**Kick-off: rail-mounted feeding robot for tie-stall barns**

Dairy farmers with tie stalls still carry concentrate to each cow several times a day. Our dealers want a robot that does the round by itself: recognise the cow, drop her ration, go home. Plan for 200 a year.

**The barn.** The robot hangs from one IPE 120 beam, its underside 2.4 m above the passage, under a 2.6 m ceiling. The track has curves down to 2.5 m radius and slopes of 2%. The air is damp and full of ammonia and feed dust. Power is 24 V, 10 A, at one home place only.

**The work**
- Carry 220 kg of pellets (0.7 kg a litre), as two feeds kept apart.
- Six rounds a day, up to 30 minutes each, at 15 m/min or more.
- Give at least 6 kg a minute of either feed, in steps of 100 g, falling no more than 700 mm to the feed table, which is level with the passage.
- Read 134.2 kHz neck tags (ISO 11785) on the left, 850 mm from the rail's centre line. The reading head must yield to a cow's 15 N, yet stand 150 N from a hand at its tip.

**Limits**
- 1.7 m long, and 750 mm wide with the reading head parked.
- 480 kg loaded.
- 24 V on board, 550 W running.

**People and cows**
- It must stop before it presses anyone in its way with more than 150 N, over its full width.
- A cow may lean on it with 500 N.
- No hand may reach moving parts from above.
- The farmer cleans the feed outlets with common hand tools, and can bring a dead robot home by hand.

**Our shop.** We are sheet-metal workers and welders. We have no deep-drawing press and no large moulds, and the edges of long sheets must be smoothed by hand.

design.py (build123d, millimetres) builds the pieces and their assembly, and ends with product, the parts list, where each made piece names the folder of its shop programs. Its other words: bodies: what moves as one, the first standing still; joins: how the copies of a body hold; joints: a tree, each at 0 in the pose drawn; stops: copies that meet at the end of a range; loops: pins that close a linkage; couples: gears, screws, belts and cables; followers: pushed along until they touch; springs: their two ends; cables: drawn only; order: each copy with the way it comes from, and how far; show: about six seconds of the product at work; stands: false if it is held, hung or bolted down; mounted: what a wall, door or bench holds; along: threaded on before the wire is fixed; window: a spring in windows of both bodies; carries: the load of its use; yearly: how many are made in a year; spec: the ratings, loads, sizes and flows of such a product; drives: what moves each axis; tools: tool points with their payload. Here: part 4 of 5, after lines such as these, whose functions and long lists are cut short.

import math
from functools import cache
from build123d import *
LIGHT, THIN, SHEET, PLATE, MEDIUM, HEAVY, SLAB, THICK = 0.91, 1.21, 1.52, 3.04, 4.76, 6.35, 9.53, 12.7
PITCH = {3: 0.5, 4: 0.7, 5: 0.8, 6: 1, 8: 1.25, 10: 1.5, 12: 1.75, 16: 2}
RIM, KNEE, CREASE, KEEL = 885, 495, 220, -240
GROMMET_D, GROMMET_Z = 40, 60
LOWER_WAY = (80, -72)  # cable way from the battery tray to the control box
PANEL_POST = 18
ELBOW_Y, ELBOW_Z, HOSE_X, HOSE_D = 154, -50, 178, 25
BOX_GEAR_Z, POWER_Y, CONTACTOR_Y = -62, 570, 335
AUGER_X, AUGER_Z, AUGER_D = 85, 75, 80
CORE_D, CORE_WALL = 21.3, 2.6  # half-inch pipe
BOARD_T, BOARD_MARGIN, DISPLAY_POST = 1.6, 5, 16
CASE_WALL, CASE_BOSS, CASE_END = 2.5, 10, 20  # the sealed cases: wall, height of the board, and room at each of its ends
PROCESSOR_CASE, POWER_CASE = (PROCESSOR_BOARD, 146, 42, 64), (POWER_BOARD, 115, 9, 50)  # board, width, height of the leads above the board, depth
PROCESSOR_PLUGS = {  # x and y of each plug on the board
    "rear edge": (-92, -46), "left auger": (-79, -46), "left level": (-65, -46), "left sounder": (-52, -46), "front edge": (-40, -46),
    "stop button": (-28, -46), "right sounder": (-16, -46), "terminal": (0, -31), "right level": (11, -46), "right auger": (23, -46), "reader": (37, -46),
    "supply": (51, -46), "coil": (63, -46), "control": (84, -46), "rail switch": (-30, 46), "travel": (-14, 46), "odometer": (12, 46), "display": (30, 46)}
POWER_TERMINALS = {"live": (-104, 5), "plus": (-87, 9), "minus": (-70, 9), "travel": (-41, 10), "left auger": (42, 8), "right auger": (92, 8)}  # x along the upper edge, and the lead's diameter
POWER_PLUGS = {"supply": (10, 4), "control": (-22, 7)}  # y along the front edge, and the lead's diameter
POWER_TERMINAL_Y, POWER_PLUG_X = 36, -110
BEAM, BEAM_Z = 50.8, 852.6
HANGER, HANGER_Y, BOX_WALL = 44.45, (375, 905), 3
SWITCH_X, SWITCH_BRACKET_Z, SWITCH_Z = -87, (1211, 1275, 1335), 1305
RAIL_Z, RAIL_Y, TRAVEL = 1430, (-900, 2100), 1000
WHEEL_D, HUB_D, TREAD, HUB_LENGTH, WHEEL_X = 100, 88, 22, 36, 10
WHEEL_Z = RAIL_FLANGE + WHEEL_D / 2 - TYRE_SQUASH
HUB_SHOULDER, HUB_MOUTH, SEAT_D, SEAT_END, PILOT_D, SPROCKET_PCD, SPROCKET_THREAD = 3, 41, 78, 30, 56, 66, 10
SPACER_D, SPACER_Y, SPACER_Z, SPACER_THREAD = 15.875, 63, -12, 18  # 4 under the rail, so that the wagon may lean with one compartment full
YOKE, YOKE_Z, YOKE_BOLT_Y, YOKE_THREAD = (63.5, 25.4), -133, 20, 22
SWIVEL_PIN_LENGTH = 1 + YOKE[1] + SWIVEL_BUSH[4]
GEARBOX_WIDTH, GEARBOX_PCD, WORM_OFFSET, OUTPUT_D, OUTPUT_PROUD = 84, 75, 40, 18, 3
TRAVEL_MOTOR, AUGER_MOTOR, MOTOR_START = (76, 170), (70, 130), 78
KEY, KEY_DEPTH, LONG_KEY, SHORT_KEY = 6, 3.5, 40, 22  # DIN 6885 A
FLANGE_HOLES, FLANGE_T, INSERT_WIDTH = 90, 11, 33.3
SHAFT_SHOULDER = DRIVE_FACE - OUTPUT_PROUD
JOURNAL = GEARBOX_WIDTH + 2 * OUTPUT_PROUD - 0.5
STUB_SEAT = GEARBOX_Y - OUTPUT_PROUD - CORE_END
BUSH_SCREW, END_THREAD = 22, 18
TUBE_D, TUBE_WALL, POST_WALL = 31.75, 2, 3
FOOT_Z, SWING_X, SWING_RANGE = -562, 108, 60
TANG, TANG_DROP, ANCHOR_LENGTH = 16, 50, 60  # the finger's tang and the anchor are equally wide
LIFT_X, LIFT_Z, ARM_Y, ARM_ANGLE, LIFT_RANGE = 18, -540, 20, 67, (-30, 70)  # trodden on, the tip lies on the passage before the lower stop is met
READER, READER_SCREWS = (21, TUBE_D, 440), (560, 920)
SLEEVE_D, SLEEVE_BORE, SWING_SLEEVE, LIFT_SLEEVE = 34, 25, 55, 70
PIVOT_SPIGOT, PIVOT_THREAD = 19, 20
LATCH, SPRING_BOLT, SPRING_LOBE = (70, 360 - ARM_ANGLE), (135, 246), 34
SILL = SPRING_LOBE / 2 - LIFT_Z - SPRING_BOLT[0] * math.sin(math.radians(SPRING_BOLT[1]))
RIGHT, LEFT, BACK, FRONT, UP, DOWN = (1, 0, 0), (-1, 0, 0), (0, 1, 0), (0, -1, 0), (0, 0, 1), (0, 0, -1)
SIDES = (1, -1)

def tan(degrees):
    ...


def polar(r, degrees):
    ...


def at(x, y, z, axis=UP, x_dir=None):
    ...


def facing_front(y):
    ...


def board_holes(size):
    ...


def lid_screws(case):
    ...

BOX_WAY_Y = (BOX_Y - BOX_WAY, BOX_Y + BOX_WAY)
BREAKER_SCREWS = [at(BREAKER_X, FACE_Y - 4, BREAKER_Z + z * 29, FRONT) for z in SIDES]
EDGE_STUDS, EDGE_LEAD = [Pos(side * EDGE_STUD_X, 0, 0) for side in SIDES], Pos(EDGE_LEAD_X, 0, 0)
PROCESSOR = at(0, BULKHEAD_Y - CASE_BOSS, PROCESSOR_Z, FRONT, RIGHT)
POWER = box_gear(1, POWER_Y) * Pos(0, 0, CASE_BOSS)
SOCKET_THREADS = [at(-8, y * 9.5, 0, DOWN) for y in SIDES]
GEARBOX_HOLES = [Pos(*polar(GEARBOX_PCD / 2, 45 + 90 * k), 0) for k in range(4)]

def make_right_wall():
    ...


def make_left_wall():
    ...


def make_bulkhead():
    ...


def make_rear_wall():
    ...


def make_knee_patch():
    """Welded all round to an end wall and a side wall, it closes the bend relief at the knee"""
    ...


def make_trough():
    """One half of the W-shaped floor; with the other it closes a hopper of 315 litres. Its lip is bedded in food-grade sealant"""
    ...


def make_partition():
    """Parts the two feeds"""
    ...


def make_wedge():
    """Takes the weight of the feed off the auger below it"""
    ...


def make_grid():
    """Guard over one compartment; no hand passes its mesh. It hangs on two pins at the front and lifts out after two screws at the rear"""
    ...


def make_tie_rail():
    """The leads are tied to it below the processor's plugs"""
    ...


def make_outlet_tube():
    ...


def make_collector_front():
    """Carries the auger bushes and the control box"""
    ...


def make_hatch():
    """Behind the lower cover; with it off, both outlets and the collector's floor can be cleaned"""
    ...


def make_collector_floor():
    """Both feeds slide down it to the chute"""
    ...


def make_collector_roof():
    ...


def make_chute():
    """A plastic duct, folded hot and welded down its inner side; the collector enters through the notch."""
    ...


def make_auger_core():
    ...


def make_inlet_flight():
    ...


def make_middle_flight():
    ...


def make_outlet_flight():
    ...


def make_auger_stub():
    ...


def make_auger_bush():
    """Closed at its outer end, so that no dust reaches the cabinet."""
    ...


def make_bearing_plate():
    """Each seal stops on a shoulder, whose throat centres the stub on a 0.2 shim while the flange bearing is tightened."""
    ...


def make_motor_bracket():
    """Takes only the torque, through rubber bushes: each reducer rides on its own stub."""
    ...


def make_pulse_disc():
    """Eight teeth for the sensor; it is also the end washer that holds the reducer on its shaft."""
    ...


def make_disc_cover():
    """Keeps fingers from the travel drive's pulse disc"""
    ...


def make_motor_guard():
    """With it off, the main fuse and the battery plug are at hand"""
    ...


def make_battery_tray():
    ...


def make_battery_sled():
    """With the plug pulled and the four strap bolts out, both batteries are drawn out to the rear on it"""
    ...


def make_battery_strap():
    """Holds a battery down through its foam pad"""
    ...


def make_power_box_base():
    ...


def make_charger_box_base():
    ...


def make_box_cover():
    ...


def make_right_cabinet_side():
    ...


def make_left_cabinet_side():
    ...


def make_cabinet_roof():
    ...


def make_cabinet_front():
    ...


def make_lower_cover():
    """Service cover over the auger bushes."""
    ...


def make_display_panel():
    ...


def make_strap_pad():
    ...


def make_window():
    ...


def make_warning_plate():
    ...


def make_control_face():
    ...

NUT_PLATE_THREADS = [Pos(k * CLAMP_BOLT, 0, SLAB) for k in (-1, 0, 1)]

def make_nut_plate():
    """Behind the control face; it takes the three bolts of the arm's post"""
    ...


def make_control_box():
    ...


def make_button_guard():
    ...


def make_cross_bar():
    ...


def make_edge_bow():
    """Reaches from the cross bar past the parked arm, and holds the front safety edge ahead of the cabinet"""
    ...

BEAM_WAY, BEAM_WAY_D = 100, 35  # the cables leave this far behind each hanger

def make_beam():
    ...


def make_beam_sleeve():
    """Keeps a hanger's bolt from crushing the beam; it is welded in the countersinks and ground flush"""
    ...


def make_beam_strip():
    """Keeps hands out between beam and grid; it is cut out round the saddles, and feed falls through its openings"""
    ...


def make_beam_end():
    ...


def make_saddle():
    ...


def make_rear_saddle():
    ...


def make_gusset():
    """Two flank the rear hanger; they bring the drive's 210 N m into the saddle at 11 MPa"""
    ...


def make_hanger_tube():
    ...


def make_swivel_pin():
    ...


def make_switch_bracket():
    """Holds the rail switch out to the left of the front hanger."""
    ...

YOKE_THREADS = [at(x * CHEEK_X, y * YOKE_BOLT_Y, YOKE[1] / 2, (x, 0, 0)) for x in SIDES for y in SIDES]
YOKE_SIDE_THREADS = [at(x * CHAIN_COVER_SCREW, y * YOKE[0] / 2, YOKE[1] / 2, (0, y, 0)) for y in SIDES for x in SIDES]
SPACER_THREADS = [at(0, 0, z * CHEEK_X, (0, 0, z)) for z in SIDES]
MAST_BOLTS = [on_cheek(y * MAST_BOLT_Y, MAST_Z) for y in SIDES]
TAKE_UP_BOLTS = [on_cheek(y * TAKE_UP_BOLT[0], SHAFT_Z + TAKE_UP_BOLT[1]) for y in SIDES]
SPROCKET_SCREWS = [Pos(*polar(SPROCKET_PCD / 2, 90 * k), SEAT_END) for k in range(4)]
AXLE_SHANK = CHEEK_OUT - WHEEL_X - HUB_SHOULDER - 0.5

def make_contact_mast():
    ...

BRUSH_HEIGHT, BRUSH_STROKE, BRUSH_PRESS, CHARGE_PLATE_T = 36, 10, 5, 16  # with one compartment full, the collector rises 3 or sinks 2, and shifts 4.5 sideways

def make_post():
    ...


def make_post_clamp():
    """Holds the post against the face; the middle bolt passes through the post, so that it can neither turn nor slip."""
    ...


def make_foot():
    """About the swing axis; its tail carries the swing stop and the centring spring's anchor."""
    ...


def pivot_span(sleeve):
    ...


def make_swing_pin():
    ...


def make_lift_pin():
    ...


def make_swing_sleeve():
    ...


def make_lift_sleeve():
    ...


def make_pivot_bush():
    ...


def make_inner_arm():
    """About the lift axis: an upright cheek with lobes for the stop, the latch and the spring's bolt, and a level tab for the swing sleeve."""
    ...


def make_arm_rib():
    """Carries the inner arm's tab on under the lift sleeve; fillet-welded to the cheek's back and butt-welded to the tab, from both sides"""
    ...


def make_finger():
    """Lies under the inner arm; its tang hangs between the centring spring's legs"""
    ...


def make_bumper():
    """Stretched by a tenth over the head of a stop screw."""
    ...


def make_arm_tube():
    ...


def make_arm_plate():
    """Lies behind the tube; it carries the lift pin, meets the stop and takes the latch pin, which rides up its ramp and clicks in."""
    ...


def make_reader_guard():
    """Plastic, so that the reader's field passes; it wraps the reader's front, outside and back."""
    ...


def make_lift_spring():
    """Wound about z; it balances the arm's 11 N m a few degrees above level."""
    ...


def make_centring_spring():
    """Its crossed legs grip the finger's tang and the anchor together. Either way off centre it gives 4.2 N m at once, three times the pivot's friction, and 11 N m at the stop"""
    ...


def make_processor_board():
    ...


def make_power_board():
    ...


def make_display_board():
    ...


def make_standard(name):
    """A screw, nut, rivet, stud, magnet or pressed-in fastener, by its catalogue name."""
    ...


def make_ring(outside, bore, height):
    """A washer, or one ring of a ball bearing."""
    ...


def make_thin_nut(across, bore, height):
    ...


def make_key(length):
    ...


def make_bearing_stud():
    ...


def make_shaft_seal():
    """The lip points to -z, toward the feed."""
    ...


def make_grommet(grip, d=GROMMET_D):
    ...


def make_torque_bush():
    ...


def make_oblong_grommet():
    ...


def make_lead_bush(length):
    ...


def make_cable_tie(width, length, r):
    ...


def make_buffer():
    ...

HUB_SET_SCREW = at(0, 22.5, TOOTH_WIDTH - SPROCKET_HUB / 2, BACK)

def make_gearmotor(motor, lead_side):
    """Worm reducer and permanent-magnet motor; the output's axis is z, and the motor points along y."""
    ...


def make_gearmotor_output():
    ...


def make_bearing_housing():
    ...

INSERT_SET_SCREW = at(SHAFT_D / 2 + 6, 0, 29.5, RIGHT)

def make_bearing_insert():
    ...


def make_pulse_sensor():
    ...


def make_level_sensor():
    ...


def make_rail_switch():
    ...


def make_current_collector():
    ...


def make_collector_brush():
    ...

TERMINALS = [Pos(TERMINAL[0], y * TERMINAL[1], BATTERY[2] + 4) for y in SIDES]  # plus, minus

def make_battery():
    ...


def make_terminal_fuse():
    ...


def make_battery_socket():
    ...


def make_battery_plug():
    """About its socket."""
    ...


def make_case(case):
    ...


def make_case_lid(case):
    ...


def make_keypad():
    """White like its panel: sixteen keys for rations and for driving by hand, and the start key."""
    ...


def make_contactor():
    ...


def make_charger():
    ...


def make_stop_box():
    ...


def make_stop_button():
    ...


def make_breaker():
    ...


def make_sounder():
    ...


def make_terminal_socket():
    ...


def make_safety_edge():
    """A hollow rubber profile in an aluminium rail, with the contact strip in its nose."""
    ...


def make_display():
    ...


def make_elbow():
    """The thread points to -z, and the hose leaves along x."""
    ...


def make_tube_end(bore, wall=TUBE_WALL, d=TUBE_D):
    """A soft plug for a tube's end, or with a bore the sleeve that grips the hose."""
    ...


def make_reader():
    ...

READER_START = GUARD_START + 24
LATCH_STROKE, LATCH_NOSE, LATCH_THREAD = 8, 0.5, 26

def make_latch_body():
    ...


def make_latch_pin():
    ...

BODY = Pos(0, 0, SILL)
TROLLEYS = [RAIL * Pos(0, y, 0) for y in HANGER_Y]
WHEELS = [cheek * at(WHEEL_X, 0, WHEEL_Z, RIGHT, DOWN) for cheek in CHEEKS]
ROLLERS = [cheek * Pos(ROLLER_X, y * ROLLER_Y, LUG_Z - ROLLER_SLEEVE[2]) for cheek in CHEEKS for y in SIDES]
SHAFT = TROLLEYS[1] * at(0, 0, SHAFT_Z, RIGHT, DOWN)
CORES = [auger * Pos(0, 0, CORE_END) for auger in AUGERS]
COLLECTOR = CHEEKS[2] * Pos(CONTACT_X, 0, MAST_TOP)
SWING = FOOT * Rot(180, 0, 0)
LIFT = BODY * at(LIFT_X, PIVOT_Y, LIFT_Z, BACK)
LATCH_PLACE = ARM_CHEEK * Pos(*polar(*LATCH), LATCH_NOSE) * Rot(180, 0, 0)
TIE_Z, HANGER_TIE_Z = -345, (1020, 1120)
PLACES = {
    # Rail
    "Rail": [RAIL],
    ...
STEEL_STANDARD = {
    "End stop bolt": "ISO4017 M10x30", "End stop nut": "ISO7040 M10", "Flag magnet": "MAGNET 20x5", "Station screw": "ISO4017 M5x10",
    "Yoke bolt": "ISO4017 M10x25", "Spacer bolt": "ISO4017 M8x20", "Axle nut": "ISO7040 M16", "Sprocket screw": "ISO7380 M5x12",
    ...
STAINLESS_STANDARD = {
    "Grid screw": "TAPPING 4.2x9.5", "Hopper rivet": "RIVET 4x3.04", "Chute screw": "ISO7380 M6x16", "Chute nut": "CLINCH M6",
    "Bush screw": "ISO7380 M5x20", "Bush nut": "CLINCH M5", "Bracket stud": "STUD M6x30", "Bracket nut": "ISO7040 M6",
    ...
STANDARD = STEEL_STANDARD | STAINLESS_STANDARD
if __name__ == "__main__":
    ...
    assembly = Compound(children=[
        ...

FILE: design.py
        *[place * make_standard(STANDARD["Chain cover screw"]) for place in PLACES["Chain cover screw"]],  # Chain cover screw
        PLACES["Disc cover"][0] * make_disc_cover(),  # Disc cover-1
        *[place * make_standard(STANDARD["Disc cover screw"]) for place in PLACES["Disc cover screw"]],  # Disc cover screw
        *[place * make_bearing_stud() for place in PLACES["Bearing stud"]],  # Bearing stud
        *[place * make_standard(STANDARD["Bearing nut"]) for place in PLACES["Bearing nut"]],  # Bearing nut
        PLACES["Travel motor"][0] * make_gearmotor(TRAVEL_MOTOR, 1),  # Travel motor-1
        PLACES["Travel motor output"][0] * make_gearmotor_output(),  # Travel motor output-1
        PLACES["Contact mast"][0] * make_contact_mast(),  # Contact mast-1
        *[place * make_standard(STANDARD["Mast screw"]) for place in PLACES["Mast screw"]],  # Mast screw
        PLACES["Current collector"][0] * make_current_collector(),  # Current collector-1
        PLACES["Collector brush"][0] * make_collector_brush(),  # Collector brush-1
        *[place * make_standard(STANDARD["Collector screw"]) for place in PLACES["Collector screw"]],  # Collector screw
        *[place * make_standard(STANDARD["Reducer screw"]) for place in PLACES["Reducer screw"]],  # Reducer screw
        *[place * make_key(LONG_KEY) for place in PLACES["Reducer key"]],  # Reducer key
        *[place * make_pulse_disc() for place in PLACES["Pulse disc"]],  # Pulse disc
        *[place * make_standard("ISO4017 M6x16") for place in PLACES["Disc screw"]],  # Disc screw
        *[place * make_pulse_sensor() for place in PLACES["Pulse sensor"]],  # Pulse sensor
        *[place * make_standard(STANDARD["Sensor screw"]) for place in PLACES["Sensor screw"]],  # Sensor screw
        *[place * make_bearing_housing() for place in PLACES["Bearing housing"]],  # Bearing housing
        *[place * make_bearing_insert() for place in PLACES["Bearing insert"]],  # Bearing insert
        *[place * make_standard(STANDARD["Insert set screw"]) for place in PLACES["Insert set screw"]],  # Insert set screw
        *[place * make_ring(20, 10.5, 2) for place in PLACES["Bearing washer"]],  # Bearing washer
        *[place * make_hanger_tube() for place in PLACES["Hanger tube"]],  # Hanger tube
        PLACES["Saddle"][0] * make_saddle(),  # Saddle-1
        PLACES["Rear saddle"][0] * make_rear_saddle(),  # Rear saddle-1
        *[place * make_gusset() for place in PLACES["Gusset"]],  # Gusset
        *[place * make_swivel_pin() for place in PLACES["Swivel pin"]],  # Swivel pin
        *[place * make_ring(50, 17, 3) for place in PLACES["Thrust washer"]],  # Thrust washer
        *[place * make_standard(STANDARD["Swivel nut"]) for place in PLACES["Swivel nut"]],  # Swivel nut
        *[place * make_standard(STANDARD["Hanger bolt"]) for place in PLACES["Hanger bolt"]],  # Hanger bolt
        *[place * make_standard(STANDARD["Hanger nut"]) for place in PLACES["Hanger nut"]],  # Hanger nut
        *[place * make_cable_tie(HANGER, HANGER + 12, 2 * BOX_WALL) for place in PLACES["Hanger tie"]],  # Hanger tie
        PLACES["Switch bracket"][0] * make_switch_bracket(),  # Switch bracket-1
        PLACES["Rail switch"][0] * make_rail_switch(),  # Rail switch-1
        *[place * make_standard(STANDARD["Switch screw"]) for place in PLACES["Switch screw"]],  # Switch screw
        PLACES["Beam"][0] * make_beam(),  # Beam-1
        *[place * make_beam_sleeve() for place in PLACES["Beam sleeve"]],  # Beam sleeve
        *[place * make_beam_strip() for place in PLACES["Beam strip"]],  # Beam strip
        PLACES["Entry grommet"][0] * make_oblong_grommet(),  # Entry grommet-1
        *[place * make_grommet(BOX_WALL, BEAM_WAY_D) for place in PLACES["Beam grommet"]],  # Beam grommet
        *[place * make_beam_end() for place in PLACES["Beam end"]],  # Beam end
        *[place * make_standard(STANDARD["Beam bolt"]) for place in PLACES["Beam bolt"]],  # Beam bolt
        *[place * make_standard(STANDARD["Beam nut"]) for place in PLACES["Beam nut"]],  # Beam nut
        PLACES["Right wall"][0] * make_right_wall(),  # Right wall-1
        PLACES["Left wall"][0] * make_left_wall(),  # Left wall-1
        PLACES["Bulkhead"][0] * make_bulkhead(),  # Bulkhead-1
        PLACES["Rear wall"][0] * make_rear_wall(),  # Rear wall-1
        *[place * make_knee_patch() for place in PLACES["Knee patch"]],  # Knee patch
        *[place * make_trough() for place in PLACES["Trough"]],  # Trough
        PLACES["Partition"][0] * make_partition(),  # Partition-1
        *[place * make_wedge() for place in PLACES["Wedge"]],  # Wedge
        *[place * make_grid() for place in PLACES["Grid"]],  # Grid
        *[place * make_standard(STANDARD["Grid pin"]) for place in PLACES["Grid pin"]],  # Grid pin
        *[place * make_standard(STANDARD["Grid screw"]) for place in PLACES["Grid screw"]],  # Grid screw
        PLACES["Tie rail"][0] * make_tie_rail(),  # Tie rail-1
        *[place * make_standard(STANDARD["Hopper rivet"]) for place in PLACES["Hopper rivet"]],  # Hopper rivet
        *[place * make_level_sensor() for place in PLACES["Level sensor"]],  # Level sensor
        *[place * make_thin_nut(24, 18, 4) for place in PLACES["Level sensor nut"]],  # Level sensor nut
        *[place * make_outlet_tube() for place in PLACES["Outlet tube"]],  # Outlet tube
        PLACES["Collector front"][0] * make_collector_front(),  # Collector front-1
        PLACES["Collector floor"][0] * make_collector_floor(),  # Collector floor-1
        PLACES["Collector roof"][0] * make_collector_roof(),  # Collector roof-1
        PLACES["Hatch"][0] * make_hatch(),  # Hatch-1
        *[place * make_standard(STANDARD["Hatch screw"]) for place in PLACES["Hatch screw"]],  # Hatch screw
        *[place * make_standard(STANDARD["Hatch nut"]) for place in PLACES["Hatch nut"]],  # Hatch nut
        PLACES["Chute"][0] * make_chute(),  # Chute-1
        *[place * make_ring(18, 6.4, 1.6) for place in PLACES["Chute washer"]],  # Chute washer
        *[place * make_standard(STANDARD["Chute screw"]) for place in PLACES["Chute screw"]],  # Chute screw
        *[place * make_standard(STANDARD["Chute nut"]) for place in PLACES["Chute nut"]],  # Chute nut
        *[place * make_auger_core() for place in PLACES["Auger core"]],  # Auger core
        *[place * make_inlet_flight() for place in PLACES["Inlet flight"]],  # Inlet flight
        *[place * make_middle_flight() for place in PLACES["Middle flight"]],  # Middle flight
        *[place * make_outlet_flight() for place in PLACES["Outlet flight"]],  # Outlet flight
        *[place * make_auger_stub() for place in PLACES["Auger stub"]],  # Auger stub
        *[place * make_tube_end(0, CORE_WALL, CORE_D) for place in PLACES["Core plug"]],  # Core plug
        *[place * make_ring(3.04, 1.8, 20) for place in PLACES["Shear pin"]],  # Shear pin
        *[place * make_auger_bush() for place in PLACES["Auger bush"]],  # Auger bush
        *[place * make_standard(STANDARD["Bush screw"]) for place in PLACES["Bush screw"]],  # Bush screw
        *[place * make_standard(STANDARD["Bush nut"]) for place in PLACES["Bush nut"]],  # Bush nut
        PLACES["Bearing plate"][0] * make_bearing_plate(),  # Bearing plate-1
        *[place * make_shaft_seal() for place in PLACES["Shaft seal"]],  # Shaft seal
        *[place * make_standard(STANDARD["Bearing bolt"]) for place in PLACES["Bearing bolt"]],  # Bearing bolt
        PLACES["Motor bracket"][0] * make_motor_bracket(),  # Motor bracket-1
        *[place * make_standard(STANDARD["Bracket stud"]) for place in PLACES["Bracket stud"]],  # Bracket stud
        *[place * make_standard(STANDARD["Bracket nut"]) for place in PLACES["Bracket nut"]],  # Bracket nut
        *[place * make_gearmotor(AUGER_MOTOR, -1) for place in PLACES["Auger motor"]],  # Auger motor
        *[place * make_gearmotor_output() for place in PLACES["Auger motor output"]],  # Auger motor output
        *[place * make_standard(STANDARD["Torque screw"]) for place in PLACES["Torque screw"]],  # Torque screw
        *[place * make_torque_bush() for place in PLACES["Torque bush"]],  # Torque bush
        PLACES["Motor guard"][0] * make_motor_guard(),  # Motor guard-1
        *[place * make_standard(STANDARD["Guard bolt"]) for place in PLACES["Guard bolt"]],  # Guard bolt
        *[place * make_standard(STANDARD["Guard nut"]) for place in PLACES["Guard nut"]],  # Guard nut
        *[place * make_standard(STANDARD["Guard screw"]) for place in PLACES["Guard screw"]],  # Guard screw
        *[place * make_safety_edge() for place in PLACES["Safety edge"]],  # Safety edge
        *[place * make_standard(STANDARD["Edge nut"]) for place in PLACES["Edge nut"]],  # Edge nut
        PLACES["Battery tray"][0] * make_battery_tray(),  # Battery tray-1
        *[place * make_standard(STANDARD["Tray bolt"]) for place in PLACES["Tray bolt"]],  # Tray bolt
        *[place * make_standard(STANDARD["Tray nut"]) for place in PLACES["Tray nut"]],  # Tray nut
        PLACES["Battery sled"][0] * make_battery_sled(),  # Battery sled-1
        *[place * make_battery() for place in PLACES["Battery"]],  # Battery
        *[place * make_battery_strap() for place in PLACES["Battery strap"]],  # Battery strap
        *[place * make_strap_pad() for place in PLACES["Strap pad"]],  # Strap pad
        *[place * make_standard(STANDARD["Strap bolt"]) for place in PLACES["Strap bolt"]],  # Strap bolt
        *[place * make_standard(STANDARD["Strap nut"]) for place in PLACES["Strap nut"]],  # Strap nut
        PLACES["Main fuse"][0] * make_terminal_fuse(),  # Main fuse-1
        PLACES["Fuse bolt"][0] * make_standard(STANDARD["Fuse bolt"]),  # Fuse bolt-1
        *[place * make_standard(STANDARD["Terminal bolt"]) for place in PLACES["Terminal bolt"]],  # Terminal bolt
        PLACES["Battery socket"][0] * make_battery_socket(),  # Battery socket-1
        PLACES["Battery plug"][0] * make_battery_plug(),  # Battery plug-1
        *[place * make_standard(STANDARD["Connector screw"]) for place in PLACES["Connector screw"]],  # Connector screw
        PLACES["Power box base"][0] * make_power_box_base(),  # Power box base-1
        PLACES["Charger box base"][0] * make_charger_box_base(),  # Charger box base-1
        *[place * make_box_cover() for place in PLACES["Box cover"]],  # Box cover
        *[place * make_standard(STANDARD["Box screw"]) for place in PLACES["Box screw"]],  # Box screw
        *[place * make_standard(STANDARD["Long box rivet"]) for place in PLACES["Long box rivet"]],  # Long box rivet
        *[place * make_standard(STANDARD["Box rivet"]) for place in PLACES["Box rivet"]],  # Box rivet
        *[place * make_grommet(2 * SHEET) for place in PLACES["Box grommet"]],  # Box grommet
        PLACES["Power board"][0] * make_power_board(),  # Power board-1
        PLACES["Contactor"][0] * make_contactor(),  # Contactor-1
        PLACES["Charger"][0] * make_charger(),  # Charger-1
        *[place * make_standard(STANDARD["Box stud"]) for place in PLACES["Box stud"]],  # Box stud
        *[place * make_standard(STANDARD["Box nut"]) for place in PLACES["Box nut"]],  # Box nut
        PLACES["Right cabinet side"][0] * make_right_cabinet_side(),  # Right cabinet side-1
        PLACES["Left cabinet side"][0] * make_left_cabinet_side(),  # Left cabinet side-1
        PLACES["Cabinet roof"][0] * make_cabinet_roof(),  # Cabinet roof-1
        *[place * make_standard(STANDARD["Cabinet rivet"]) for place in PLACES["Cabinet rivet"]],  # Cabinet rivet
        PLACES["Cabinet front"][0] * make_cabinet_front(),  # Cabinet front-1
        *[place * make_standard(STANDARD["Front screw"]) for place in PLACES["Front screw"]],  # Front screw
        PLACES["Lower cover"][0] * make_lower_cover(),  # Lower cover-1
        *[place * make_standard(STANDARD["Cover screw"]) for place in PLACES["Cover screw"]],  # Cover screw
        PLACES["Yellow warning plate"][0] * make_warning_plate(),  # Yellow warning plate-1
        *[place * make_warning_plate() for place in PLACES["Red warning plate"]],  # Red warning plate
        PLACES["Display panel"][0] * make_display_panel(),  # Display panel-1
        PLACES["Window"][0] * make_window(),  # Window-1
        PLACES["Keypad"][0] * make_keypad(),  # Keypad-1
        *[place * make_ring(6, 4, PANEL_POST) for place in PLACES["Panel post"]],  # Panel post
        *[place * make_ring(5, 3, DISPLAY_POST) for place in PLACES["Display post"]],  # Display post
        *[place * make_standard(STANDARD["Panel screw"]) for place in PLACES["Panel screw"]],  # Panel screw
        PLACES["Display board"][0] * make_display_board(),  # Display board-1
        PLACES["Display"][0] * make_display(),  # Display-1
        PLACES["Processor board"][0] * make_processor_board(),  # Processor board-1
        PLACES["Processor case"][0] * make_case(PROCESSOR_CASE),  # Processor case-1
        PLACES["Processor lid"][0] * make_case_lid(PROCESSOR_CASE),  # Processor lid-1
        PLACES["Power case"][0] * make_case(POWER_CASE),  # Power case-1
        PLACES["Power lid"][0] * make_case_lid(POWER_CASE),  # Power lid-1
        *[place * make_standard(STANDARD["Case stud"]) for place in PLACES["Case stud"]],  # Case stud
        *[place * make_standard(STANDARD["Case nut"]) for place in PLACES["Case nut"]],  # Case nut
        *[place * make_standard(STANDARD["Lid screw"]) for place in PLACES["Lid screw"]],  # Lid screw
        *[place * make_standard(STANDARD["Board screw"]) for place in PLACES["Board screw"]],  # Board screw
        PLACES["Control box"][0] * make_control_box(),  # Control box-1
        *[place * make_standard(STANDARD["Control stud"]) for place in PLACES["Control stud"]],  # Control stud
        *[place * make_standard(STANDARD["Control nut"]) for place in PLACES["Control nut"]],  # Control nut
        *[place * make_sounder() for place in PLACES["Sounder"]],  # Sounder
        PLACES["Bulkhead grommet"][0] * make_grommet(SHEET),  # Bulkhead grommet-1
        PLACES["Control grommet"][0] * make_grommet(SHEET + PLATE),  # Control grommet-1
        PLACES["Elbow"][0] * make_elbow(),  # Elbow-1
        PLACES["Elbow nut"][0] * make_thin_nut(30, 25, 5),  # Elbow nut-1
        PLACES["Terminal socket"][0] * make_terminal_socket(),  # Terminal socket-1
        PLACES["Socket nut"][0] * make_thin_nut(20, 16, 3),  # Socket nut-1
        PLACES["Control face"][0] * make_control_face(),  # Control face-1
        PLACES["Nut plate"][0] * make_nut_plate(),  # Nut plate-1
        *[place * make_standard(STANDARD["Face screw"]) for place in PLACES["Face screw"]],  # Face screw
        PLACES["Button guard"][0] * make_button_guard(),  # Button guard-1
        *[place * make_standard(STANDARD["Button guard rivet"]) for place in PLACES["Button guard rivet"]],  # Button guard rivet
        PLACES["Stop box"][0] * make_stop_box(),  # Stop box-1
        PLACES["Stop button"][0] * make_stop_button(),  # Stop button-1
        *[place * make_standard(STANDARD["Stop box screw"]) for place in PLACES["Stop box screw"]],  # Stop box screw
        PLACES["Breaker"][0] * make_breaker(),  # Breaker-1
        *[place * make_standard(STANDARD["Breaker screw"]) for place in PLACES["Breaker screw"]],  # Breaker screw
        PLACES["Cross bar"][0] * make_cross_bar(),  # Cross bar-1
        *[place * make_standard(STANDARD["Cross bar bolt"]) for place in PLACES["Cross bar bolt"]],  # Cross bar bolt
        *[place * make_standard(STANDARD["Cross bar nut"]) for place in PLACES["Cross bar nut"]],  # Cross bar nut
        PLACES["Edge bow"][0] * make_edge_bow(),  # Edge bow-1
        PLACES["Edge lead bush"][0] * make_lead_bush(10),  # Edge lead bush-1
        PLACES["Arm buffer"][0] * make_buffer(),  # Arm buffer-1
        PLACES["Arm buffer nut"][0] * make_standard(STANDARD["Arm buffer nut"]),  # Arm buffer nut-1
        PLACES["Post clamp"][0] * make_post_clamp(),  # Post clamp-1
        *[place * make_standard(STANDARD["Clamp bolt"]) for place in PLACES["Clamp bolt"]],  # Clamp bolt
        PLACES["Post bolt"][0] * make_standard(STANDARD["Post bolt"]),  # Post bolt-1
        PLACES["Post"][0] * make_post(),  # Post-1
        PLACES["Post plug"][0] * make_tube_end(0, POST_WALL),  # Post plug-1
        PLACES["Hose tie"][0] * make_cable_tie(TUBE_D, TUBE_D + HOSE_D, TUBE_D / 2 - 0.01),  # Hose tie-1
        PLACES["Foot"][0] * make_foot(),  # Foot-1
        PLACES["Swing pin"][0] * make_swing_pin(),  # Swing pin-1
        PLACES["Lift pin"][0] * make_lift_pin(),  # Lift pin-1
        PLACES["Swing sleeve"][0] * make_swing_sleeve(),  # Swing sleeve-1
        PLACES["Lift sleeve"][0] * make_lift_sleeve(),  # Lift sleeve-1
        *[place * make_pivot_bush() for place in PLACES["Pivot bush"]],  # Pivot bush
        *[place * make_ring(44, 13.5, 4) for place in PLACES["Pivot washer"]],  # Pivot washer
        *[place * make_standard(STANDARD["Pivot nut"]) for place in PLACES["Pivot nut"]],  # Pivot nut
        PLACES["Inner arm"][0] * make_inner_arm(),  # Inner arm-1
        PLACES["Arm rib"][0] * make_arm_rib(),  # Arm rib-1
        PLACES["Finger"][0] * make_finger(),  # Finger-1
        *[place * make_standard(STANDARD["Stop screw"]) for place in PLACES["Stop screw"]],  # Stop screw
        *[place * make_standard(STANDARD["Stop nut"]) for place in PLACES["Stop nut"]],  # Stop nut
        *[place * make_bumper() for place in PLACES["Bumper"]],  # Bumper
        PLACES["Anchor sleeve"][0] * make_ring(TANG, 10.5, ANCHOR_LENGTH),  # Anchor sleeve-1
        PLACES["Anchor bolt"][0] * make_standard(STANDARD["Anchor bolt"]),  # Anchor bolt-1
        PLACES["Anchor nut"][0] * make_standard(STANDARD["Anchor nut"]),  # Anchor nut-1
        PLACES["Centring spring"][0] * make_centring_spring(),  # Centring spring-1
        PLACES["Spring bolt"][0] * make_standard(STANDARD["Spring bolt"]),  # Spring bolt-1
        PLACES["Spring bolt nut"][0] * make_standard(STANDARD["Spring bolt nut"]),  # Spring bolt nut-1
        PLACES["Lift spring"][0] * make_lift_spring(),  # Lift spring-1
        PLACES["Latch body"][0] * make_latch_body(),  # Latch body-1
        PLACES["Latch pin"][0] * make_latch_pin(),  # Latch pin-1
        PLACES["Latch nut"][0] * make_thin_nut(24, 16, 8),  # Latch nut-1
        PLACES["Arm plate"][0] * make_arm_plate(),  # Arm plate-1
        PLACES["Arm tube"][0] * make_arm_tube(),  # Arm tube-1
        PLACES["Reader guard"][0] * make_reader_guard(),  # Reader guard-1
        PLACES["Reader"][0] * make_reader(),  # Reader-1
        *[place * make_standard(STANDARD["Reader screw"]) for place in PLACES["Reader screw"]],  # Reader screw
        *[place * make_standard(STANDARD["Tube screw"]) for place in PLACES["Tube screw"]],  # Tube screw
        PLACES["Lead bush"][0] * make_lead_bush(4),  # Lead bush-1
        PLACES["Tip plug"][0] * make_tube_end(0),  # Tip plug-1
        PLACES["Hose sleeve"][0] * make_tube_end(HOSE_D + 0.4),  # Hose sleeve-1
    ])


# ---------------------------------------------------------------- product

def of(name, *numbers):
    """The copies of a piece, or those with the given numbers."""
    return [f"{name}-{k}" for k in numbers or range(1, len(PLACES[name]) + 1)]


def every(*names):
    return [copy for name in names for copy in of(name)]


def share(name, k, parts):
    """The numbers of the copies that belong to the k-th of several like assemblies."""
    count = len(PLACES[name]) // parts
    return range(k * count + 1, (k + 1) * count + 1)


def shares(k, parts, *names):
    return [copy for name in names for copy in of(name, *share(name, k, parts))]


def point(place, x=0, y=0, z=0):
    return [round(c, 3) for c in (place * Pos(x, y, z)).position]


def axis_of(place):
    return [round(c, 5) for c in Plane(place).z_dir]


def put(copies, way=UP, travel=60, **words):
    return {"put": [copies] if isinstance(copies, str) else copies, "from": list(way), "travel": travel, **words}


def fit(name, *numbers, travel=30, sense=1):
    """Steps that put these copies in along their own z, one for each direction."""
    ways = {}
    for k in numbers or range(1, len(PLACES[name]) + 1):
        ways.setdefault(tuple(sense * c + 0.0 for c in axis_of(PLACES[name][k - 1])), []).append(f"{name}-{k}")
    return [put(copies, way, travel) for way, copies in ways.items()]


def pressed(name, *numbers):
    """Studs are pressed in from the sheet's far face."""
    return fit(name, *numbers, sense=-1)


def group(name, *steps):
    return {"group": name, "steps": [one for step in steps for one in (step if isinstance(step, list) else [step])]}


def joined(how, many, few):
    """Joins each of many copies to its share of the few."""
    few = [few] if isinstance(few, str) else few
    return [[copy, few[k * len(few) // len(many)], how] for k, copy in enumerate(many)]


def thread(d, start, end, male=False, pitch=None):
    return {"male": male, "d": d, "pitch": pitch or PITCH[d], "from": list(start), "to": list(end)}


def tapped(d, places, depth):
    return [thread(d, point(place), point(place, z=-depth)) for place in places]


def made(material, finish, *names, **words):
    return {name: {"folder": name.lower().replace(" ", "_").replace("-", "_"), "material": material, "finish": finish, **words} for name in names}


def bought(name, finish, grams, material="mild steel S235", **words):
    return {"bought": name, "finish": finish, "grams": grams, "material": material, **words}


STAINLESS, BRIGHT, ZINC = "stainless steel 304", "stainless steel", "zinc steel"
REDUCER_THREADS = tapped(6, [p * face for p in GEARBOX_HOLES for face in (Rot(180, 0, 0), Pos(0, 0, GEARBOX_WIDTH))], 12)
TRAVEL_UNIT = "DC motor with worm gear size 40, 50:1, 24 V 200 W 3000 rpm, hollow output 18, capped hexagon on the worm for winding by hand"
AUGER_UNIT = "DC motor with worm gear size 40, 50:1, 24 V 100 W 3000 rpm, hollow output 18"
STOP_UNIT = "emergency stop station, 40 mm mushroom, twist release, 1 NC 24 V 6 A"
LATCH_UNIT = "index plunger GN 617.1 M16x1.5, hardened pin 8, with return spring and rest position"
COLLECTOR_UNIT = "charging collector, 2 sprung copper brushes, stroke 10, 24 V 20 A, brass inserts"
ENCLOSURES = (("Processor", PROCESSOR_CASE, "265 x 146 x 64", 250, 140), ("Power", POWER_CASE, "285 x 115 x 50", 145, 165))  # grams of base and lid

pieces = {
    **made(STAINLESS, BRIGHT, "Right wall", "Left wall", "Bulkhead", "Rear wall", "Trough", "Partition", "Wedge", "Grid", "Outlet tube", "Collector front", "Collector floor",
           "Collector roof", "Auger core", "Inlet flight", "Middle flight", "Outlet flight", "Motor bracket", "Motor guard", "Battery tray", "Battery strap", "Power box base", "Charger box base",
           "Box cover", "Right cabinet side", "Left cabinet side", "Cabinet roof", "Cabinet front", "Lower cover", "Control box", "Button guard", "Tie rail", "Knee patch", "Hatch", "Battery sled"),
    **made(STAINLESS, BRIGHT, "Control face", threads=tapped(3, [p * Pos(0, 0, -4) for p in BREAKER_SCREWS], PLATE)),
    **made(STAINLESS, BRIGHT, "Nut plate", threads=tapped(8, NUT_PLATE_THREADS, SLAB)),
    **made(STAINLESS, BRIGHT, "Bearing plate", threads=tapped(10, [Pos(x * AUGER_X, y * FLANGE_HOLES / 2, THICK) for x in SIDES for y in SIDES], THICK)),
    **made("stainless steel 303", BRIGHT, "Auger stub", threads=tapped(6, [Pos(0, 0, STUB_SEAT + JOURNAL)], END_THREAD)),
    **made("mild steel S235", "grey paint", "Ceiling bracket", "Rail flag", "Station bracket"),
    **made("mild steel S235", ZINC, "End stop", "Chain guard", "Chain cover", "Disc cover", "Contact mast", "Pulse disc", "Beam end", "Beam sleeve", "Swing sleeve", "Lift sleeve", "Odometer ring"),
    **made("structural steel S355", ZINC, "Lug", "Take-up plate", "Hanger tube", "Saddle", "Rear saddle", "Gusset", "Beam", "Beam strip", "Cross bar", "Edge bow", "Post clamp", "Post", "Foot", "Arm rib", "Finger", "Arm plate", "Arm tube"),
    **made("mild steel S235", ZINC, "Switch bracket", threads=tapped(3, [at(SWITCH_X, 0, z * 20, LEFT) for z in SIDES], PLATE)),
    **made("structural steel S355", ZINC, "Inner arm", threads=[thread(16, point(facing_front(0).location, *polar(*LATCH)), point(facing_front(HEAVY).location, *polar(*LATCH)), pitch=1.5)]),
    **made("structural steel S355", ZINC, "Trolley plate", threads=tapped(6, MAST_BOLTS, HEAVY) + tapped(8, TAKE_UP_BOLTS, HEAVY)),
    **made("structural steel S355", ZINC, "Yoke", threads=tapped(10, YOKE_THREADS, YOKE_THREAD) + tapped(5, YOKE_SIDE_THREADS, 10)),
    **made("structural steel S355", ZINC, "Swivel pin", threads=[thread(16, (0, 0, SWIVEL_PIN_LENGTH), (0, 0, SWIVEL_PIN_LENGTH + 24), True)]),
    **made("structural steel S355", ZINC, "Swing pin", threads=[thread(12, (0, 0, pivot_span(SWING_SLEEVE)), (0, 0, pivot_span(SWING_SLEEVE) + PIVOT_THREAD), True)]),
    **made("structural steel S355", ZINC, "Lift pin", threads=[thread(12, (0, 0, pivot_span(LIFT_SLEEVE)), (0, 0, pivot_span(LIFT_SLEEVE) + PIVOT_THREAD), True)]),
    **made("free-cutting steel 11SMnPb30", ZINC, "Axle collar", "Roller sleeve"),
    **made("free-cutting steel 11SMnPb30", ZINC, "Spacer", threads=tapped(8, SPACER_THREADS, SPACER_THREAD)),

    **made("steel C45", ZINC, "Wheel hub", threads=tapped(5, SPROCKET_SCREWS, SPROCKET_THREAD)),
    **made("alloy steel 42CrMo4", ZINC, "Axle", threads=[thread(16, (0, 0, AXLE_SHANK), (0, 0, AXLE_SHANK + 26), True)]),
    **made("steel C45", ZINC, "Cross shaft", threads=tapped(6, [Pos(0, 0, SHAFT_SHOULDER + JOURNAL)], END_THREAD)),
    **made("phosphor bronze", "bronze", "Swivel bush"),
    **made("TPU", "#6b4a2a plastic", "Tyre"),  # polyurethane of 92 Shore A
    **made("PA6", "#d8d2bc plastic", "Guide roller"),
    **made("acetal (POM)", "white plastic", "Auger bush", "Pivot bush"),
    **made("PP", "#45474a plastic", "Chute"),
    **made("PP", "#77787a plastic", "Reader guard"),
    **made("foam", "black foam", "Strap pad"),
    **made("rubber EPDM", "black rubber", "Bumper"),
    **made("steel DC01", "white paint", "Display panel"),
    **made("acrylic", "#39403a plastic", "Window"),
    **made("PET", "#e9b020 plastic", "Yellow warning plate", folder="warning_plate"),
    **made("PET", "#b8321c plastic", "Red warning plate", folder="warning_plate"),
    **made("spring steel", ZINC, "Lift spring", "Centring spring"),
    **made("FR4", "green", "Processor board", "Power board", "Display board"),
    **{name: {"bought": size, "finish": ZINC} for name, size in STEEL_STANDARD.items()},
    **{name: {"bought": size, "finish": BRIGHT, "material": STAINLESS} for name, size in STAINLESS_STANDARD.items()},
    "Disc screw": bought("hexagon bolt ISO 4017 M6 x 16 with locking patch DIN 267-28", ZINC, 6, "bolt steel 23MnB4", threads=[thread(6, (0, 0, 0), (0, 0, -16), True)]),
    "Bearing outer ring": {"bought": "BEARING 6204"},
    "Bearing inner ring": {"bought": "BEARING 6204"},
    "Axle washer": {"bought": "ISO7089 M16"},
    "Bearing washer": {"bought": "ISO7089 M10"},
    "Take-up washer": {"bought": "ISO7089 M8"},
    "Anchor sleeve": bought("spacer sleeve 16 x 10.5 x 60", ZINC, 54),
    "Thrust washer": bought("large washer ISO 7093 for M16", ZINC, 41),
    "Pivot washer": bought("extra large washer ISO 7094 for M12", ZINC, 43),  # wider than the lift spring's bore, which it keeps on its sleeve
    "Panel post": bought("tapped weld stud ISO 13918 IT 6 x 18, M4", "steel", 2, threads=tapped(4, [Pos(0, 0, PANEL_POST)], PANEL_POST)),
    "Display post": bought("tapped weld stud ISO 13918 IT 5 x 16, M3", "steel", 1, threads=tapped(3, [Pos(0, 0, DISPLAY_POST)], DISPLAY_POST)),
    "Chute washer": bought("large washer ISO 7093 for M6", BRIGHT, 3, STAINLESS),
    "Bearing stud": bought("knurled press-in stud M10 x 35", ZINC, 22, "bolt steel 23MnB4", threads=[thread(10, (0, 0, HEAVY), (0, 0, 35), True)]),
    "Shear pin": bought("slotted spring pin ISO 8752 3 x 20, A2", BRIGHT, 1, "stainless spring steel 301"),  # shears at about 30 N m
    "Shaft seal": bought("shaft seal DIN 3760 A 20 x 30 x 7", "black rubber", 5, "rubber NBR"),
    "Circlip": bought("circlip DIN 472 47 x 1.75", "blackened steel", 7, "spring steel", flexible=True),
    "Sprocket key": bought("parallel key DIN 6885 A 6 x 6 x 22", "steel", 6, "steel C45"),
    "Reducer key": bought("parallel key DIN 6885 A 6 x 6 x 40", "steel", 11, "steel C45"),
    "Rail": bought("runway beam IPE 120, 3 m, ends drilled", "grey paint", 31200),
    **dict.fromkeys(("Buffer", "Arm buffer"), bought("parabolic rubber buffer 30 x 36 with M8 x 20 stud", "black rubber", 32, "rubber NR", threads=[thread(8, (0, 0, 0), (0, 0, -20), True)])),
    "Torque bush": bought("anti-vibration grommet for a 16 hole in a 3 wall, bore 9.6, 90 Shore A", "black rubber", 1, "TPU"),
    "Wheel sprocket": bought("plate sprocket 06B-1, 30 teeth, bore 56", "blackened steel", 160, "steel C45"),
    "Shaft sprocket": bought("hub sprocket 06B-1, 30 teeth, bore 20 with keyway", "blackened steel", 460, "steel C45", threads=tapped(6, [HUB_SET_SCREW], 9.5)),
    "Chain": bought("roller chain 06B-1, 52 links", "blackened steel", 205),
    "Travel motor": bought(TRAVEL_UNIT, "#2e3033 paint", 5600, "aluminium A380", threads=REDUCER_THREADS),
    "Travel motor output": bought(TRAVEL_UNIT, "steel", 300),
    "Auger motor": bought(AUGER_UNIT, "#2e3033 paint", 4100, "aluminium A380", threads=REDUCER_THREADS),
    "Auger motor output": bought(AUGER_UNIT, "steel", 300),
    "Bearing housing": bought("flange bearing unit UCFL204, sealed", "#3b4a44 paint", 370, "cast iron"),
    "Bearing insert": bought("flange bearing unit UCFL204, sealed", "steel", 80, "bearing steel 100Cr6", threads=[thread(6, point(INSERT_SET_SCREW, z=-1.2), point(INSERT_SET_SCREW, z=-6))]),
    "Pulse sensor": bought("Hall gear-tooth sensor 5-24 V, NPN, IP67", "black plastic", 25, "PBT-GF30"),
    "Level sensor": bought("capacitive level sensor M18x1, 24 V, NPN, IP67", "#d9772a plastic", 45, "PBT-GF30", threads=[thread(18, (0, 0, 0), (0, 0, -14), True, 1)]),
    "Level sensor nut": bought("lock nut M18x1", "black plastic", 2, "PA6", threads=[thread(18, (0, 0, 0), (0, 0, 4), pitch=1)]),
    "Rail switch": bought("polarised magnetic switch 24 V 1 A, NO on a north pole and NC on a south pole, IP67", "grey plastic", 40, "PBT-GF30"),
    "End magnet": bought("plastic-bonded ferrite bar magnet 120 x 20 x 5, poled through its thickness", "black plastic", 44, "PA6"),
    "Odometer sensor": bought("inductive sensor M8x1, flush, range 2, 24 V, NPN, IP67", BRIGHT, 12, STAINLESS, threads=[thread(8, (0, 0, 0), (0, 0, -16), True, 1)]),
    "Odometer nut": bought("lock nut M8x1", BRIGHT, 3, STAINLESS, threads=[thread(8, (0, 0, 0), (0, 0, 4), pitch=1)]),
    "Current collector": bought(COLLECTOR_UNIT, "#4a3426 plastic", 140, "PA6-GF30", threads=tapped(5, [at(0, y * 28, 0, DOWN) for y in SIDES], 10)),
    "Collector brush": bought(COLLECTOR_UNIT, "copper", 80, "copper"),
    "Charge plate": bought("charging base plate, 2 poles, 24 V 20 A, brass inserts", "black plastic", 160, "PA6-GF30", threads=tapped(5, [Pos(0, y * 28, 0) for y in SIDES], 10)),
    "Battery": bought("sealed lead-acid battery 12 V 65 Ah", "#3a3c40 plastic", 21500, "ABS", threads=tapped(6, TERMINALS, 14)),
    "Main fuse": bought("battery terminal fuse 40 A 58 V, with insulating bush for its bolt", "red plastic", 20, "PBT-GF30 V0"),
    "Battery socket": bought("keyed battery connector, fixed half, 2 poles, 50 A 48 V, for 16 mm2, brass inserts", "grey plastic", 40, "PC V0", threads=tapped(4, SOCKET_THREADS, 12)),
    "Battery plug": bought("keyed battery connector, free half, 2 poles, 50 A 48 V, for 16 mm2", "grey plastic", 30, "PC V0"),
    **{f"{name} case": bought(f"enclosure IP65 {size}, base with split cable seals and brass inserts", "grey plastic", grams, "PC V0",
                              threads=tapped(4, lid_screws(case), 12) + tapped(3, [hole * Pos(0, 0, CASE_BOSS) for hole in board_holes(case[0])], CASE_BOSS - CASE_WALL))
       for name, case, size, grams, _ in ENCLOSURES},
    **{f"{name} lid": bought(f"enclosure IP65 {size}, lid with foamed gasket", "grey plastic", grams, "PC V0") for name, _, size, _, grams in ENCLOSURES},
    "Contactor": bought("DC contactor 80 A, coil 24 V 6 W", "black plastic", 240, "PBT-GF30 V0"),
    "Charger": bought("charge regulator for lead-acid, 24 V 10 A, IP65", "black aluminium", 1300, "aluminium 6063-T6"),
    "Stop box": bought(STOP_UNIT, "#d9a030 plastic", 130, "PC", threads=tapped(4, [at(x * 30, y * 26, 0, DOWN) for x in SIDES for y in SIDES], 12)),
    "Stop button": bought(STOP_UNIT, "#a8261c plastic", 20, "PC"),
    "Breaker": bought("rocker circuit breaker and main switch, 40 A 32 V DC, IP65", "white plastic", 70, "PC V0"),
    "Sounder": bought("piezo sounder 24 V 0.5 W", "black plastic", 30, "ABS"),
    "Safety edge": bought("safety edge to EN ISO 13856-2, 681 x 26 x 115, overtravel 60 at 150 N, NC, 24 V, on its rail with two M6 studs set 58 off its middle", "#c9c6b8 rubber", 770, "rubber EPDM",
                          threads=[thread(6, point(stud), point(stud, z=-15), True) for stud in EDGE_STUDS]),
    "Keypad": bought("self-adhesive membrane keypad 230 x 86, 4 x 4 matrix and one separate key, 24 V 50 mA, IP65", "white plastic", 16, "PET"),
    "Display": bought("LCD module 2 x 20 characters, 146 x 43, 5 V 0.3 W", "#39403a plastic", 60, "FR4"),
    "Reader": bought("potted transponder reader 134.2 kHz to ISO 11785, ferrite-backed for mounting on steel, RS-485, 24 V 0.25 A, brass inserts", "#1e1c1a plastic", 400, "PA6",
                     threads=tapped(5, [at(READER[0] / 2, 0, z - READER_START, RIGHT) for z in READER_SCREWS], READER[0])),
    "Terminal socket": bought("M12 panel socket with cap, 4 poles, 24 V 2 A, M16x1.5, IP67", "black plastic", 15, "PA6-GF30", threads=[thread(16, (0, 0, 0), (0, 0, -10), True, 1.5)]),
    "Socket nut": bought("lock nut M16x1.5", "black plastic", 1, "PA6", threads=[thread(16, (0, 0, 0), (0, 0, 3), pitch=1.5)]),
    "Elbow": bought("conduit elbow M25x1.5 for 25 mm hose, with cable grip", "grey plastic", 35, "PA6", threads=[thread(25, (0, 0, 0), (0, 0, -10), True, 1.5)]),
    "Elbow nut": bought("lock nut M25x1.5", "grey plastic", 3, "PA6", threads=[thread(25, (0, 0, 0), (0, 0, 5), pitch=1.5)]),
    "Hose sleeve": bought("conduit end sleeve 25", "grey plastic", 4, "TPE"),
    "Tip plug": bought("ribbed tube plug 32 for a 2 wall", "grey plastic", 9, "TPE"),
    "Post plug": bought("ribbed tube plug 32 for a 3 wall", "grey plastic", 8, "TPE"),
    "Core plug": bought("ribbed tube plug 21.3 for a 2.6 wall", "grey plastic", 3, "TPE"),
    "Lead bush": bought("cable bush for a 14 hole, 4 long", "black rubber", 1, "rubber EPDM"),
    "Edge lead bush": bought("cable bush for a 14 hole, 10 long", "black rubber", 1, "rubber EPDM"),
    "Entry grommet": bought("oblong grommet for a 42 x 18 hole in an 8 wall", "black rubber", 4, "rubber EPDM"),
    "Beam grommet": bought("membrane grommet for a 35 hole in a 3 wall", "black rubber", 5, "rubber EPDM"),  # its skin closes round the cables and keeps feed out; drawn open
    "Box grommet": bought("membrane grommet for a 40 hole in a 3 wall", "black rubber", 6, "rubber EPDM"),  # drawn open
    "Bulkhead grommet": bought("grommet for a 40 hole in a 1.5 wall", "black rubber", 5, "rubber EPDM"),
    "Control grommet": bought("grommet for a 40 hole in a 4.5 wall", "black rubber", 7, "rubber EPDM"),
    "Hose tie": bought("cable tie 4.8 x 200", "#b9b7a8 plastic", 1, "PA6", flexible=True),
    "Hanger tie": bought("cable tie 4.8 x 250", "#b9b7a8 plastic", 2, "PA6", flexible=True),
    "Latch body": bought(LATCH_UNIT, "blackened steel", 45, "free-cutting steel 11SMnPb30", threads=[thread(16, (0, 0, 0), (0, 0, LATCH_THREAD), True, 1.5)]),
    "Latch pin": bought(LATCH_UNIT, "black plastic", 35, "hardened shaft steel"),
    "Latch nut": {"bought": "ISO4035 M16x1.5", "finish": ZINC},
}

WHEEL_NAMES = ("front right wheel", "front left wheel", "rear right wheel", "rear left wheel")
AUGER_NAMES = ("right auger", "left auger")
FLIGHT_NAMES = ("Inlet flight", "Middle flight", "Outlet flight")
SHAFT_FITTINGS = ("Reducer key", "Pulse disc", "Disc screw", "Bearing insert", "Insert set screw")
WHEEL_FITTINGS = [[], every("Odometer ring", "Ring screw"), *(shares(k, 2, "Wheel sprocket", "Sprocket screw") for k in (0, 1))]


def trolley(k):
    return shares(k, 2, "Trolley plate", "Lug", "Roller sleeve", "Roller bolt", "Roller nut", "Yoke", "Swivel bush", "Yoke bolt", "Spacer", "Spacer bolt", "Bearing inner ring", "Axle", "Axle collar", "Axle washer", "Axle nut")


bodies = {
    "rail": every("Rail", "Ceiling bracket", "End stop", "Buffer", "Buffer nut", "End stop bolt", "End stop nut", "Rail flag", "Flag magnet", "End magnet", "Station bracket", "Charge plate", "Station screw"),
    "drive trolley": trolley(1) + every("Chain", "Chain guard", "Chain cover", "Chain cover screw", "Disc cover", "Disc cover screw", "Bearing stud", "Bearing nut", "Travel motor", "Reducer screw", "Contact mast", "Mast screw", "Current collector", "Collector screw")
    + every("Take-up plate", "Take-up washer", "Take-up bolt") + shares(0, 3, "Pulse sensor", "Sensor screw", "Bearing housing", "Bearing washer"),
    "brushes": of("Collector brush"),
    "front trolley": trolley(0) + every("Odometer sensor", "Odometer nut"),
    **{name: shares(k, 4, "Wheel hub", "Tyre", "Bearing outer ring", "Circlip") + WHEEL_FITTINGS[k] for k, name in enumerate(WHEEL_NAMES)},
    **{f"guide roller {k}": of("Guide roller", k) for k in range(1, 9)},
    "cross shaft": every("Cross shaft", "Sprocket key", "Shaft sprocket", "Sprocket set screw", "Travel motor output") + shares(0, 3, *SHAFT_FITTINGS),
    **{name: shares(k, 2, "Auger core", *FLIGHT_NAMES, "Auger stub", "Core plug", "Shear pin", "Auger motor output") + shares(k + 1, 3, *SHAFT_FITTINGS) for k, name in enumerate(AUGER_NAMES)},
    "inner arm": every("Inner arm", "Arm rib", "Swing sleeve", "Lift sleeve", "Pivot bush", "Finger", "Spring bolt", "Spring bolt nut", "Lift spring", "Latch body", "Latch nut") + shares(1, 2, "Stop screw", "Stop nut", "Bumper"),
    "latch pin": of("Latch pin"),
    "outer arm": every("Lift pin", "Arm plate", "Arm tube", "Reader guard", "Reader", "Reader screw", "Tube screw", "Lead bush", "Tip plug", "Hose sleeve") + shares(1, 2, "Pivot washer", "Pivot nut"),
}
elsewhere = {copy for copies in bodies.values() for copy in copies}
bodies["wagon"] = [copy for copy in every(*PLACES) if copy not in elsewhere]

joins = [
    # Fillet welds on the rail, the trolley plates, the hangers, the beam and the arm are MAG; those on stainless sheet are TIG.
    *joined("weld", every("Ceiling bracket", "Rail flag", "Station bracket"), "Rail-1"),
    *joined("glue", every("Flag magnet", "End magnet"), of("Rail flag")),
    *joined("weld", of("Lug"), of("Trolley plate")),
    *joined("weld", of("Chain guard"), of("Trolley plate", 3, 4)),
    *joined("press", of("Swivel bush"), of("Yoke")),
    *joined("overmould", of("Tyre"), of("Wheel hub")),
    *joined("press", of("Bearing outer ring"), of("Wheel hub")),
    *joined("snap", of("Circlip"), of("Wheel hub")),
    *joined("weld", every("Saddle", "Rear saddle"), of("Hanger tube")),
    *joined("weld", of("Gusset"), "Hanger tube-2"),
    *joined("weld", of("Gusset"), "Rear saddle-1"),
    *joined("weld", of("Swivel pin"), of("Hanger tube")),
    ["Switch bracket-1", "Hanger tube-1", "weld"],
    *joined("tie", of("Hanger tie"), "Hanger tube-2"),
    *joined("weld", every("Beam end", "Beam sleeve", "Beam strip"), "Beam-1"),
    *joined("press", of("Bearing stud"), "Take-up plate-2"),
    *joined("weld", every("Outlet tube", "Collector floor", "Collector roof", "Trough", "Partition", "Wedge", "Tie rail"), "Bulkhead-1"),
    *joined("weld", every("Trough", "Partition", "Wedge"), "Rear wall-1"),
    *joined("weld", of("Trough"), "Partition-1"),
    *joined("weld", of("Knee patch"), ["Bulkhead-1", "Rear wall-1"]),
    *joined("weld", of("Knee patch"), ["Right wall-1", "Left wall-1"] * 2),
    *joined("weld", every("Collector floor", "Collector roof"), "Collector front-1"),
    *(join for name in FLIGHT_NAMES for join in joined("weld", of(name), of("Auger core"))),
    *joined("press", of("Shear pin"), of("Auger stub")),
    *joined("press", of("Core plug"), of("Auger core")),
    *joined("press", of("Shaft seal"), "Bearing plate-1"),
    *joined("press", of("Guard nut"), "Motor bracket-1"),
    *joined("snap", of("Torque bush"), "Motor bracket-1"),
    *joined("press", of("Torque bush"), of("Torque screw")),
    ["Battery plug-1", "Battery socket-1", "press"],
    *joined("glue", of("Strap pad"), of("Battery strap")),
    # Nuts and studs for stainless sheet are of the hardened self-clinching kind.
    *joined("press", of("Chute nut"), ["Collector front-1", "Bulkhead-1"]),
    *joined("press", every("Bush nut", "Hatch nut", "Control stud"), "Collector front-1"),
    *joined("press", of("Bracket stud"), "Rear wall-1"),
    *joined("press", of("Tray nut"), ["Right wall-1", "Left wall-1"]),
    *joined("press", of("Strap nut"), of("Battery strap")),
    *joined("press", of("Case stud"), ["Bulkhead-1", "Power box base-1"]),
    *joined("press", of("Grid pin"), "Bulkhead-1"),
    *joined("press", of("Box stud"), ["Power box base-1", "Charger box base-1", "Charger box base-1"]),
    *joined("weld", every("Panel post", "Display post"), "Display panel-1"),
    ["Nut plate-1", "Control face-1", "weld"],
    *joined("snap", of("Box grommet"), ["Right cabinet side-1", "Right wall-1", "Left cabinet side-1", "Left wall-1"]),
    ["Bulkhead grommet-1", "Bulkhead-1", "snap"],
    ["Entry grommet-1", "Beam end-1", "snap"],
    ["Control grommet-1", "Collector front-1", "snap"],
    *joined("glue", every("Yellow warning plate", "Red warning plate"), "Cabinet front-1"),
    ["Edge lead bush-1", "Cross bar-1", "press"],
    *joined("glue", every("Window", "Keypad"), "Display panel-1"),
    ["Display-1", "Display board-1", "solder"],
    *joined("weld", every("Post", "Swing pin"), "Foot-1"),
    ["Post plug-1", "Post-1", "press"],
    ["Hose tie-1", "Post-1", "tie"],
    *joined("snap", of("Beam grommet"), "Beam-1"),
    *joined("weld", every("Arm rib", "Swing sleeve", "Lift sleeve"), "Inner arm-1"),
    ["Finger-1", "Swing sleeve-1", "weld"],
    *joined("press", of("Pivot bush"), ["Swing sleeve-1", "Lift sleeve-1"]),
    *joined("press", of("Bumper"), of("Stop screw")),
    ["Lift pin-1", "Arm plate-1", "weld"],
    ["Arm plate-1", "Arm tube-1", "weld"],
    *joined("press", every("Tip plug", "Hose sleeve", "Lead bush"), "Arm tube-1"),
]


def hinge(name, on, place, moves=None, **words):
    return {"name": name, "type": "hinge", "on": on, "moves": moves or name, "at": point(place), "axis": axis_of(place), **words}


LOWERED = {"latch": LATCH_STROKE, "lift": -ARM_ANGLE}
joints = [
    {"name": "travel", "type": "slide", "on": "rail", "moves": "drive trolley", "at": point(TROLLEYS[1], z=WHEEL_Z), "axis": BACK, "range": [-TRAVEL, TRAVEL]},  # it rolls on four wheels between eight guide rollers
    hinge("rear swivel", "drive trolley", PLACES["Swivel bush"][1], "wagon", range=[-30, 30]),
    hinge("front swivel", "wagon", PLACES["Swivel bush"][0], "front trolley", range=[-30, 30]),
    *(hinge(name, "drive trolley" if k > 1 else "front trolley", WHEELS[k] * Pos(0, 0, TREAD / 2)) for k, name in enumerate(WHEEL_NAMES)),
    *(hinge(f"guide roller {k + 1}", "drive trolley" if k > 3 else "front trolley", roller * Pos(0, 0, 8)) for k, roller in enumerate(ROLLERS)),
    hinge("cross shaft", "drive trolley", SHAFT),
    {"name": "brushes", "type": "slide", "on": "drive trolley", "moves": "brushes", "at": point(COLLECTOR, z=20), "axis": UP, "range": [-BRUSH_STROKE, 0], "holds_by": ["Collector brush-1", "Current collector-1"]},
    *(hinge(name, "wagon", core) for name, core in zip(AUGER_NAMES, CORES)),
    hinge("swing", "wagon", SWING * Pos(0, 0, SWING_SLEEVE / 2), "inner arm", range=[-SWING_RANGE, SWING_RANGE], after=LOWERED),
    {"name": "latch", "type": "slide", "on": "inner arm", "moves": "latch pin", "at": point(LATCH_PLACE), "axis": BACK, "range": [0, LATCH_STROKE], "holds_by": ["Latch pin-1", "Latch body-1"]},  # pulled by hand, and kept out by a quarter turn of its knob
    hinge("lift", "inner arm", LIFT * Pos(0, 0, LIFT_SLEEVE / 2), "outer arm", range=[angle - ARM_ANGLE for angle in LIFT_RANGE], after={"latch": LATCH_STROKE}, holds_by=["Latch pin-1", "Arm plate-1"]),
]


def cable(d, finish, *way):
    """A cable along corners given from the body's datum, each bent on a radius of up to 3.5 diameters; a name sets the body for the corners after it."""
    body, corners = "wagon", []
    for item in way:
        if isinstance(item, str):
            body = item
        else:
            corners.append((body, Vector(item) + Vector(0, 0, SILL)))
    legs = [b - a for (_, a), (_, b) in zip(corners, corners[1:])]
    turns = [0, *(tan(a.get_angle(b) / 2) for a, b in zip(legs, legs[1:])), 0]
    room = [leg.length / max(a + b, 1e-6) for leg, a, b in zip(legs, turns, turns[1:])]
    through = [(*corners[0], legs[0])]
    for k, (body, corner) in enumerate(corners[1:-1]):
        r = min(3.5 * d, room[k] - 0.5, room[k + 1] - 0.5)
        before, after = legs[k].normalized(), legs[k + 1].normalized()
        through += [(body, corner - before * r * turns[k + 1], before), (body, corner + after * r * turns[k + 1], after)]
    through.append((*corners[-1], legs[-1]))
    return {"d": d, "finish": finish, "through": [[body, [round(c, 1) for c in p], [round(c, 3) for c in way.normalized()]] for body, p, way in through]}


def spot(place, x=0, y=0, z=0):
    """A point of a placed copy, from the body's datum."""
    return tuple((BODY.inverse() * place * Pos(x, y, z)).position)


def to_processor(plug):
    """The last corners of a cable that comes to one of the processor's plugs."""
    x, y = PROCESSOR_PLUGS[plug]
    return [spot(BODY * PROCESSOR, x, y + math.copysign(70, y), 42), spot(BODY * PROCESSOR, x, y, 42), spot(BODY * PROCESSOR, x, y, 8)]


def to_power(terminal, z):
    """The last corners of a cable that runs along the power box at height z and drops to a terminal."""
    x = POWER_TERMINALS[terminal][0]
    return [(226, POWER_Y + x, z), spot(BODY * POWER, x, POWER_TERMINAL_Y + 38, 9), spot(BODY * POWER, x, POWER_TERMINAL_Y + 4, 9)]


def from_power(plug, x):
    """The first corners of a cable from a plug at the power board's front edge, which turns outward as far as x."""
    y = POWER_PLUGS[plug][0]
    turn = spot(BODY * POWER, POWER_PLUG_X - 62, y, 9)
    return [spot(BODY * POWER, POWER_PLUG_X - 9, y, 9), turn, (x, *turn[1:])]


def box_way(side, k, dy, dz):
    """Corners that lead out through a grommet of a side box."""
    return [(side * 156, BOX_WAY_Y[k] + dy, GROMMET_Z + dz), (side * 246, BOX_WAY_Y[k] + dy, GROMMET_Z + dz)]


def lower_way(dx, dz):
    """Corners that lead from the battery tray forward into the control box and up into the cabinet."""
    x, z = LOWER_WAY[0] + dx, LOWER_WAY[1] + dz
    return [(x + 6, 420, -30), (x + 6, 352, -30), (x, 338, z + 8), (x, 322, z), (x, 174, z), (x, 168, 150)]


def beam_way(k, x, dx, dy=0):
    """Corners that lead from the cabinet through the beam, under its bolts, and up behind a hanger."""
    y, z = HANGER_Y[k], BEAM_Z - 14
    return [(x, 230, 700), (x, 230, z), (x, y + BEAM_WAY + dy, z), (dx, y + BEAM_WAY + dy, RIM + 25), (dx, y + HANGER / 2 + 6, HANGER_TIE_Z[0] - 25), (dx, y + HANGER / 2 + 6, HANGER_TIE_Z[1] + 25)]


def on_trolley(x, y, z):
    return x, HANGER_Y[1] + y, RAIL_Z + z
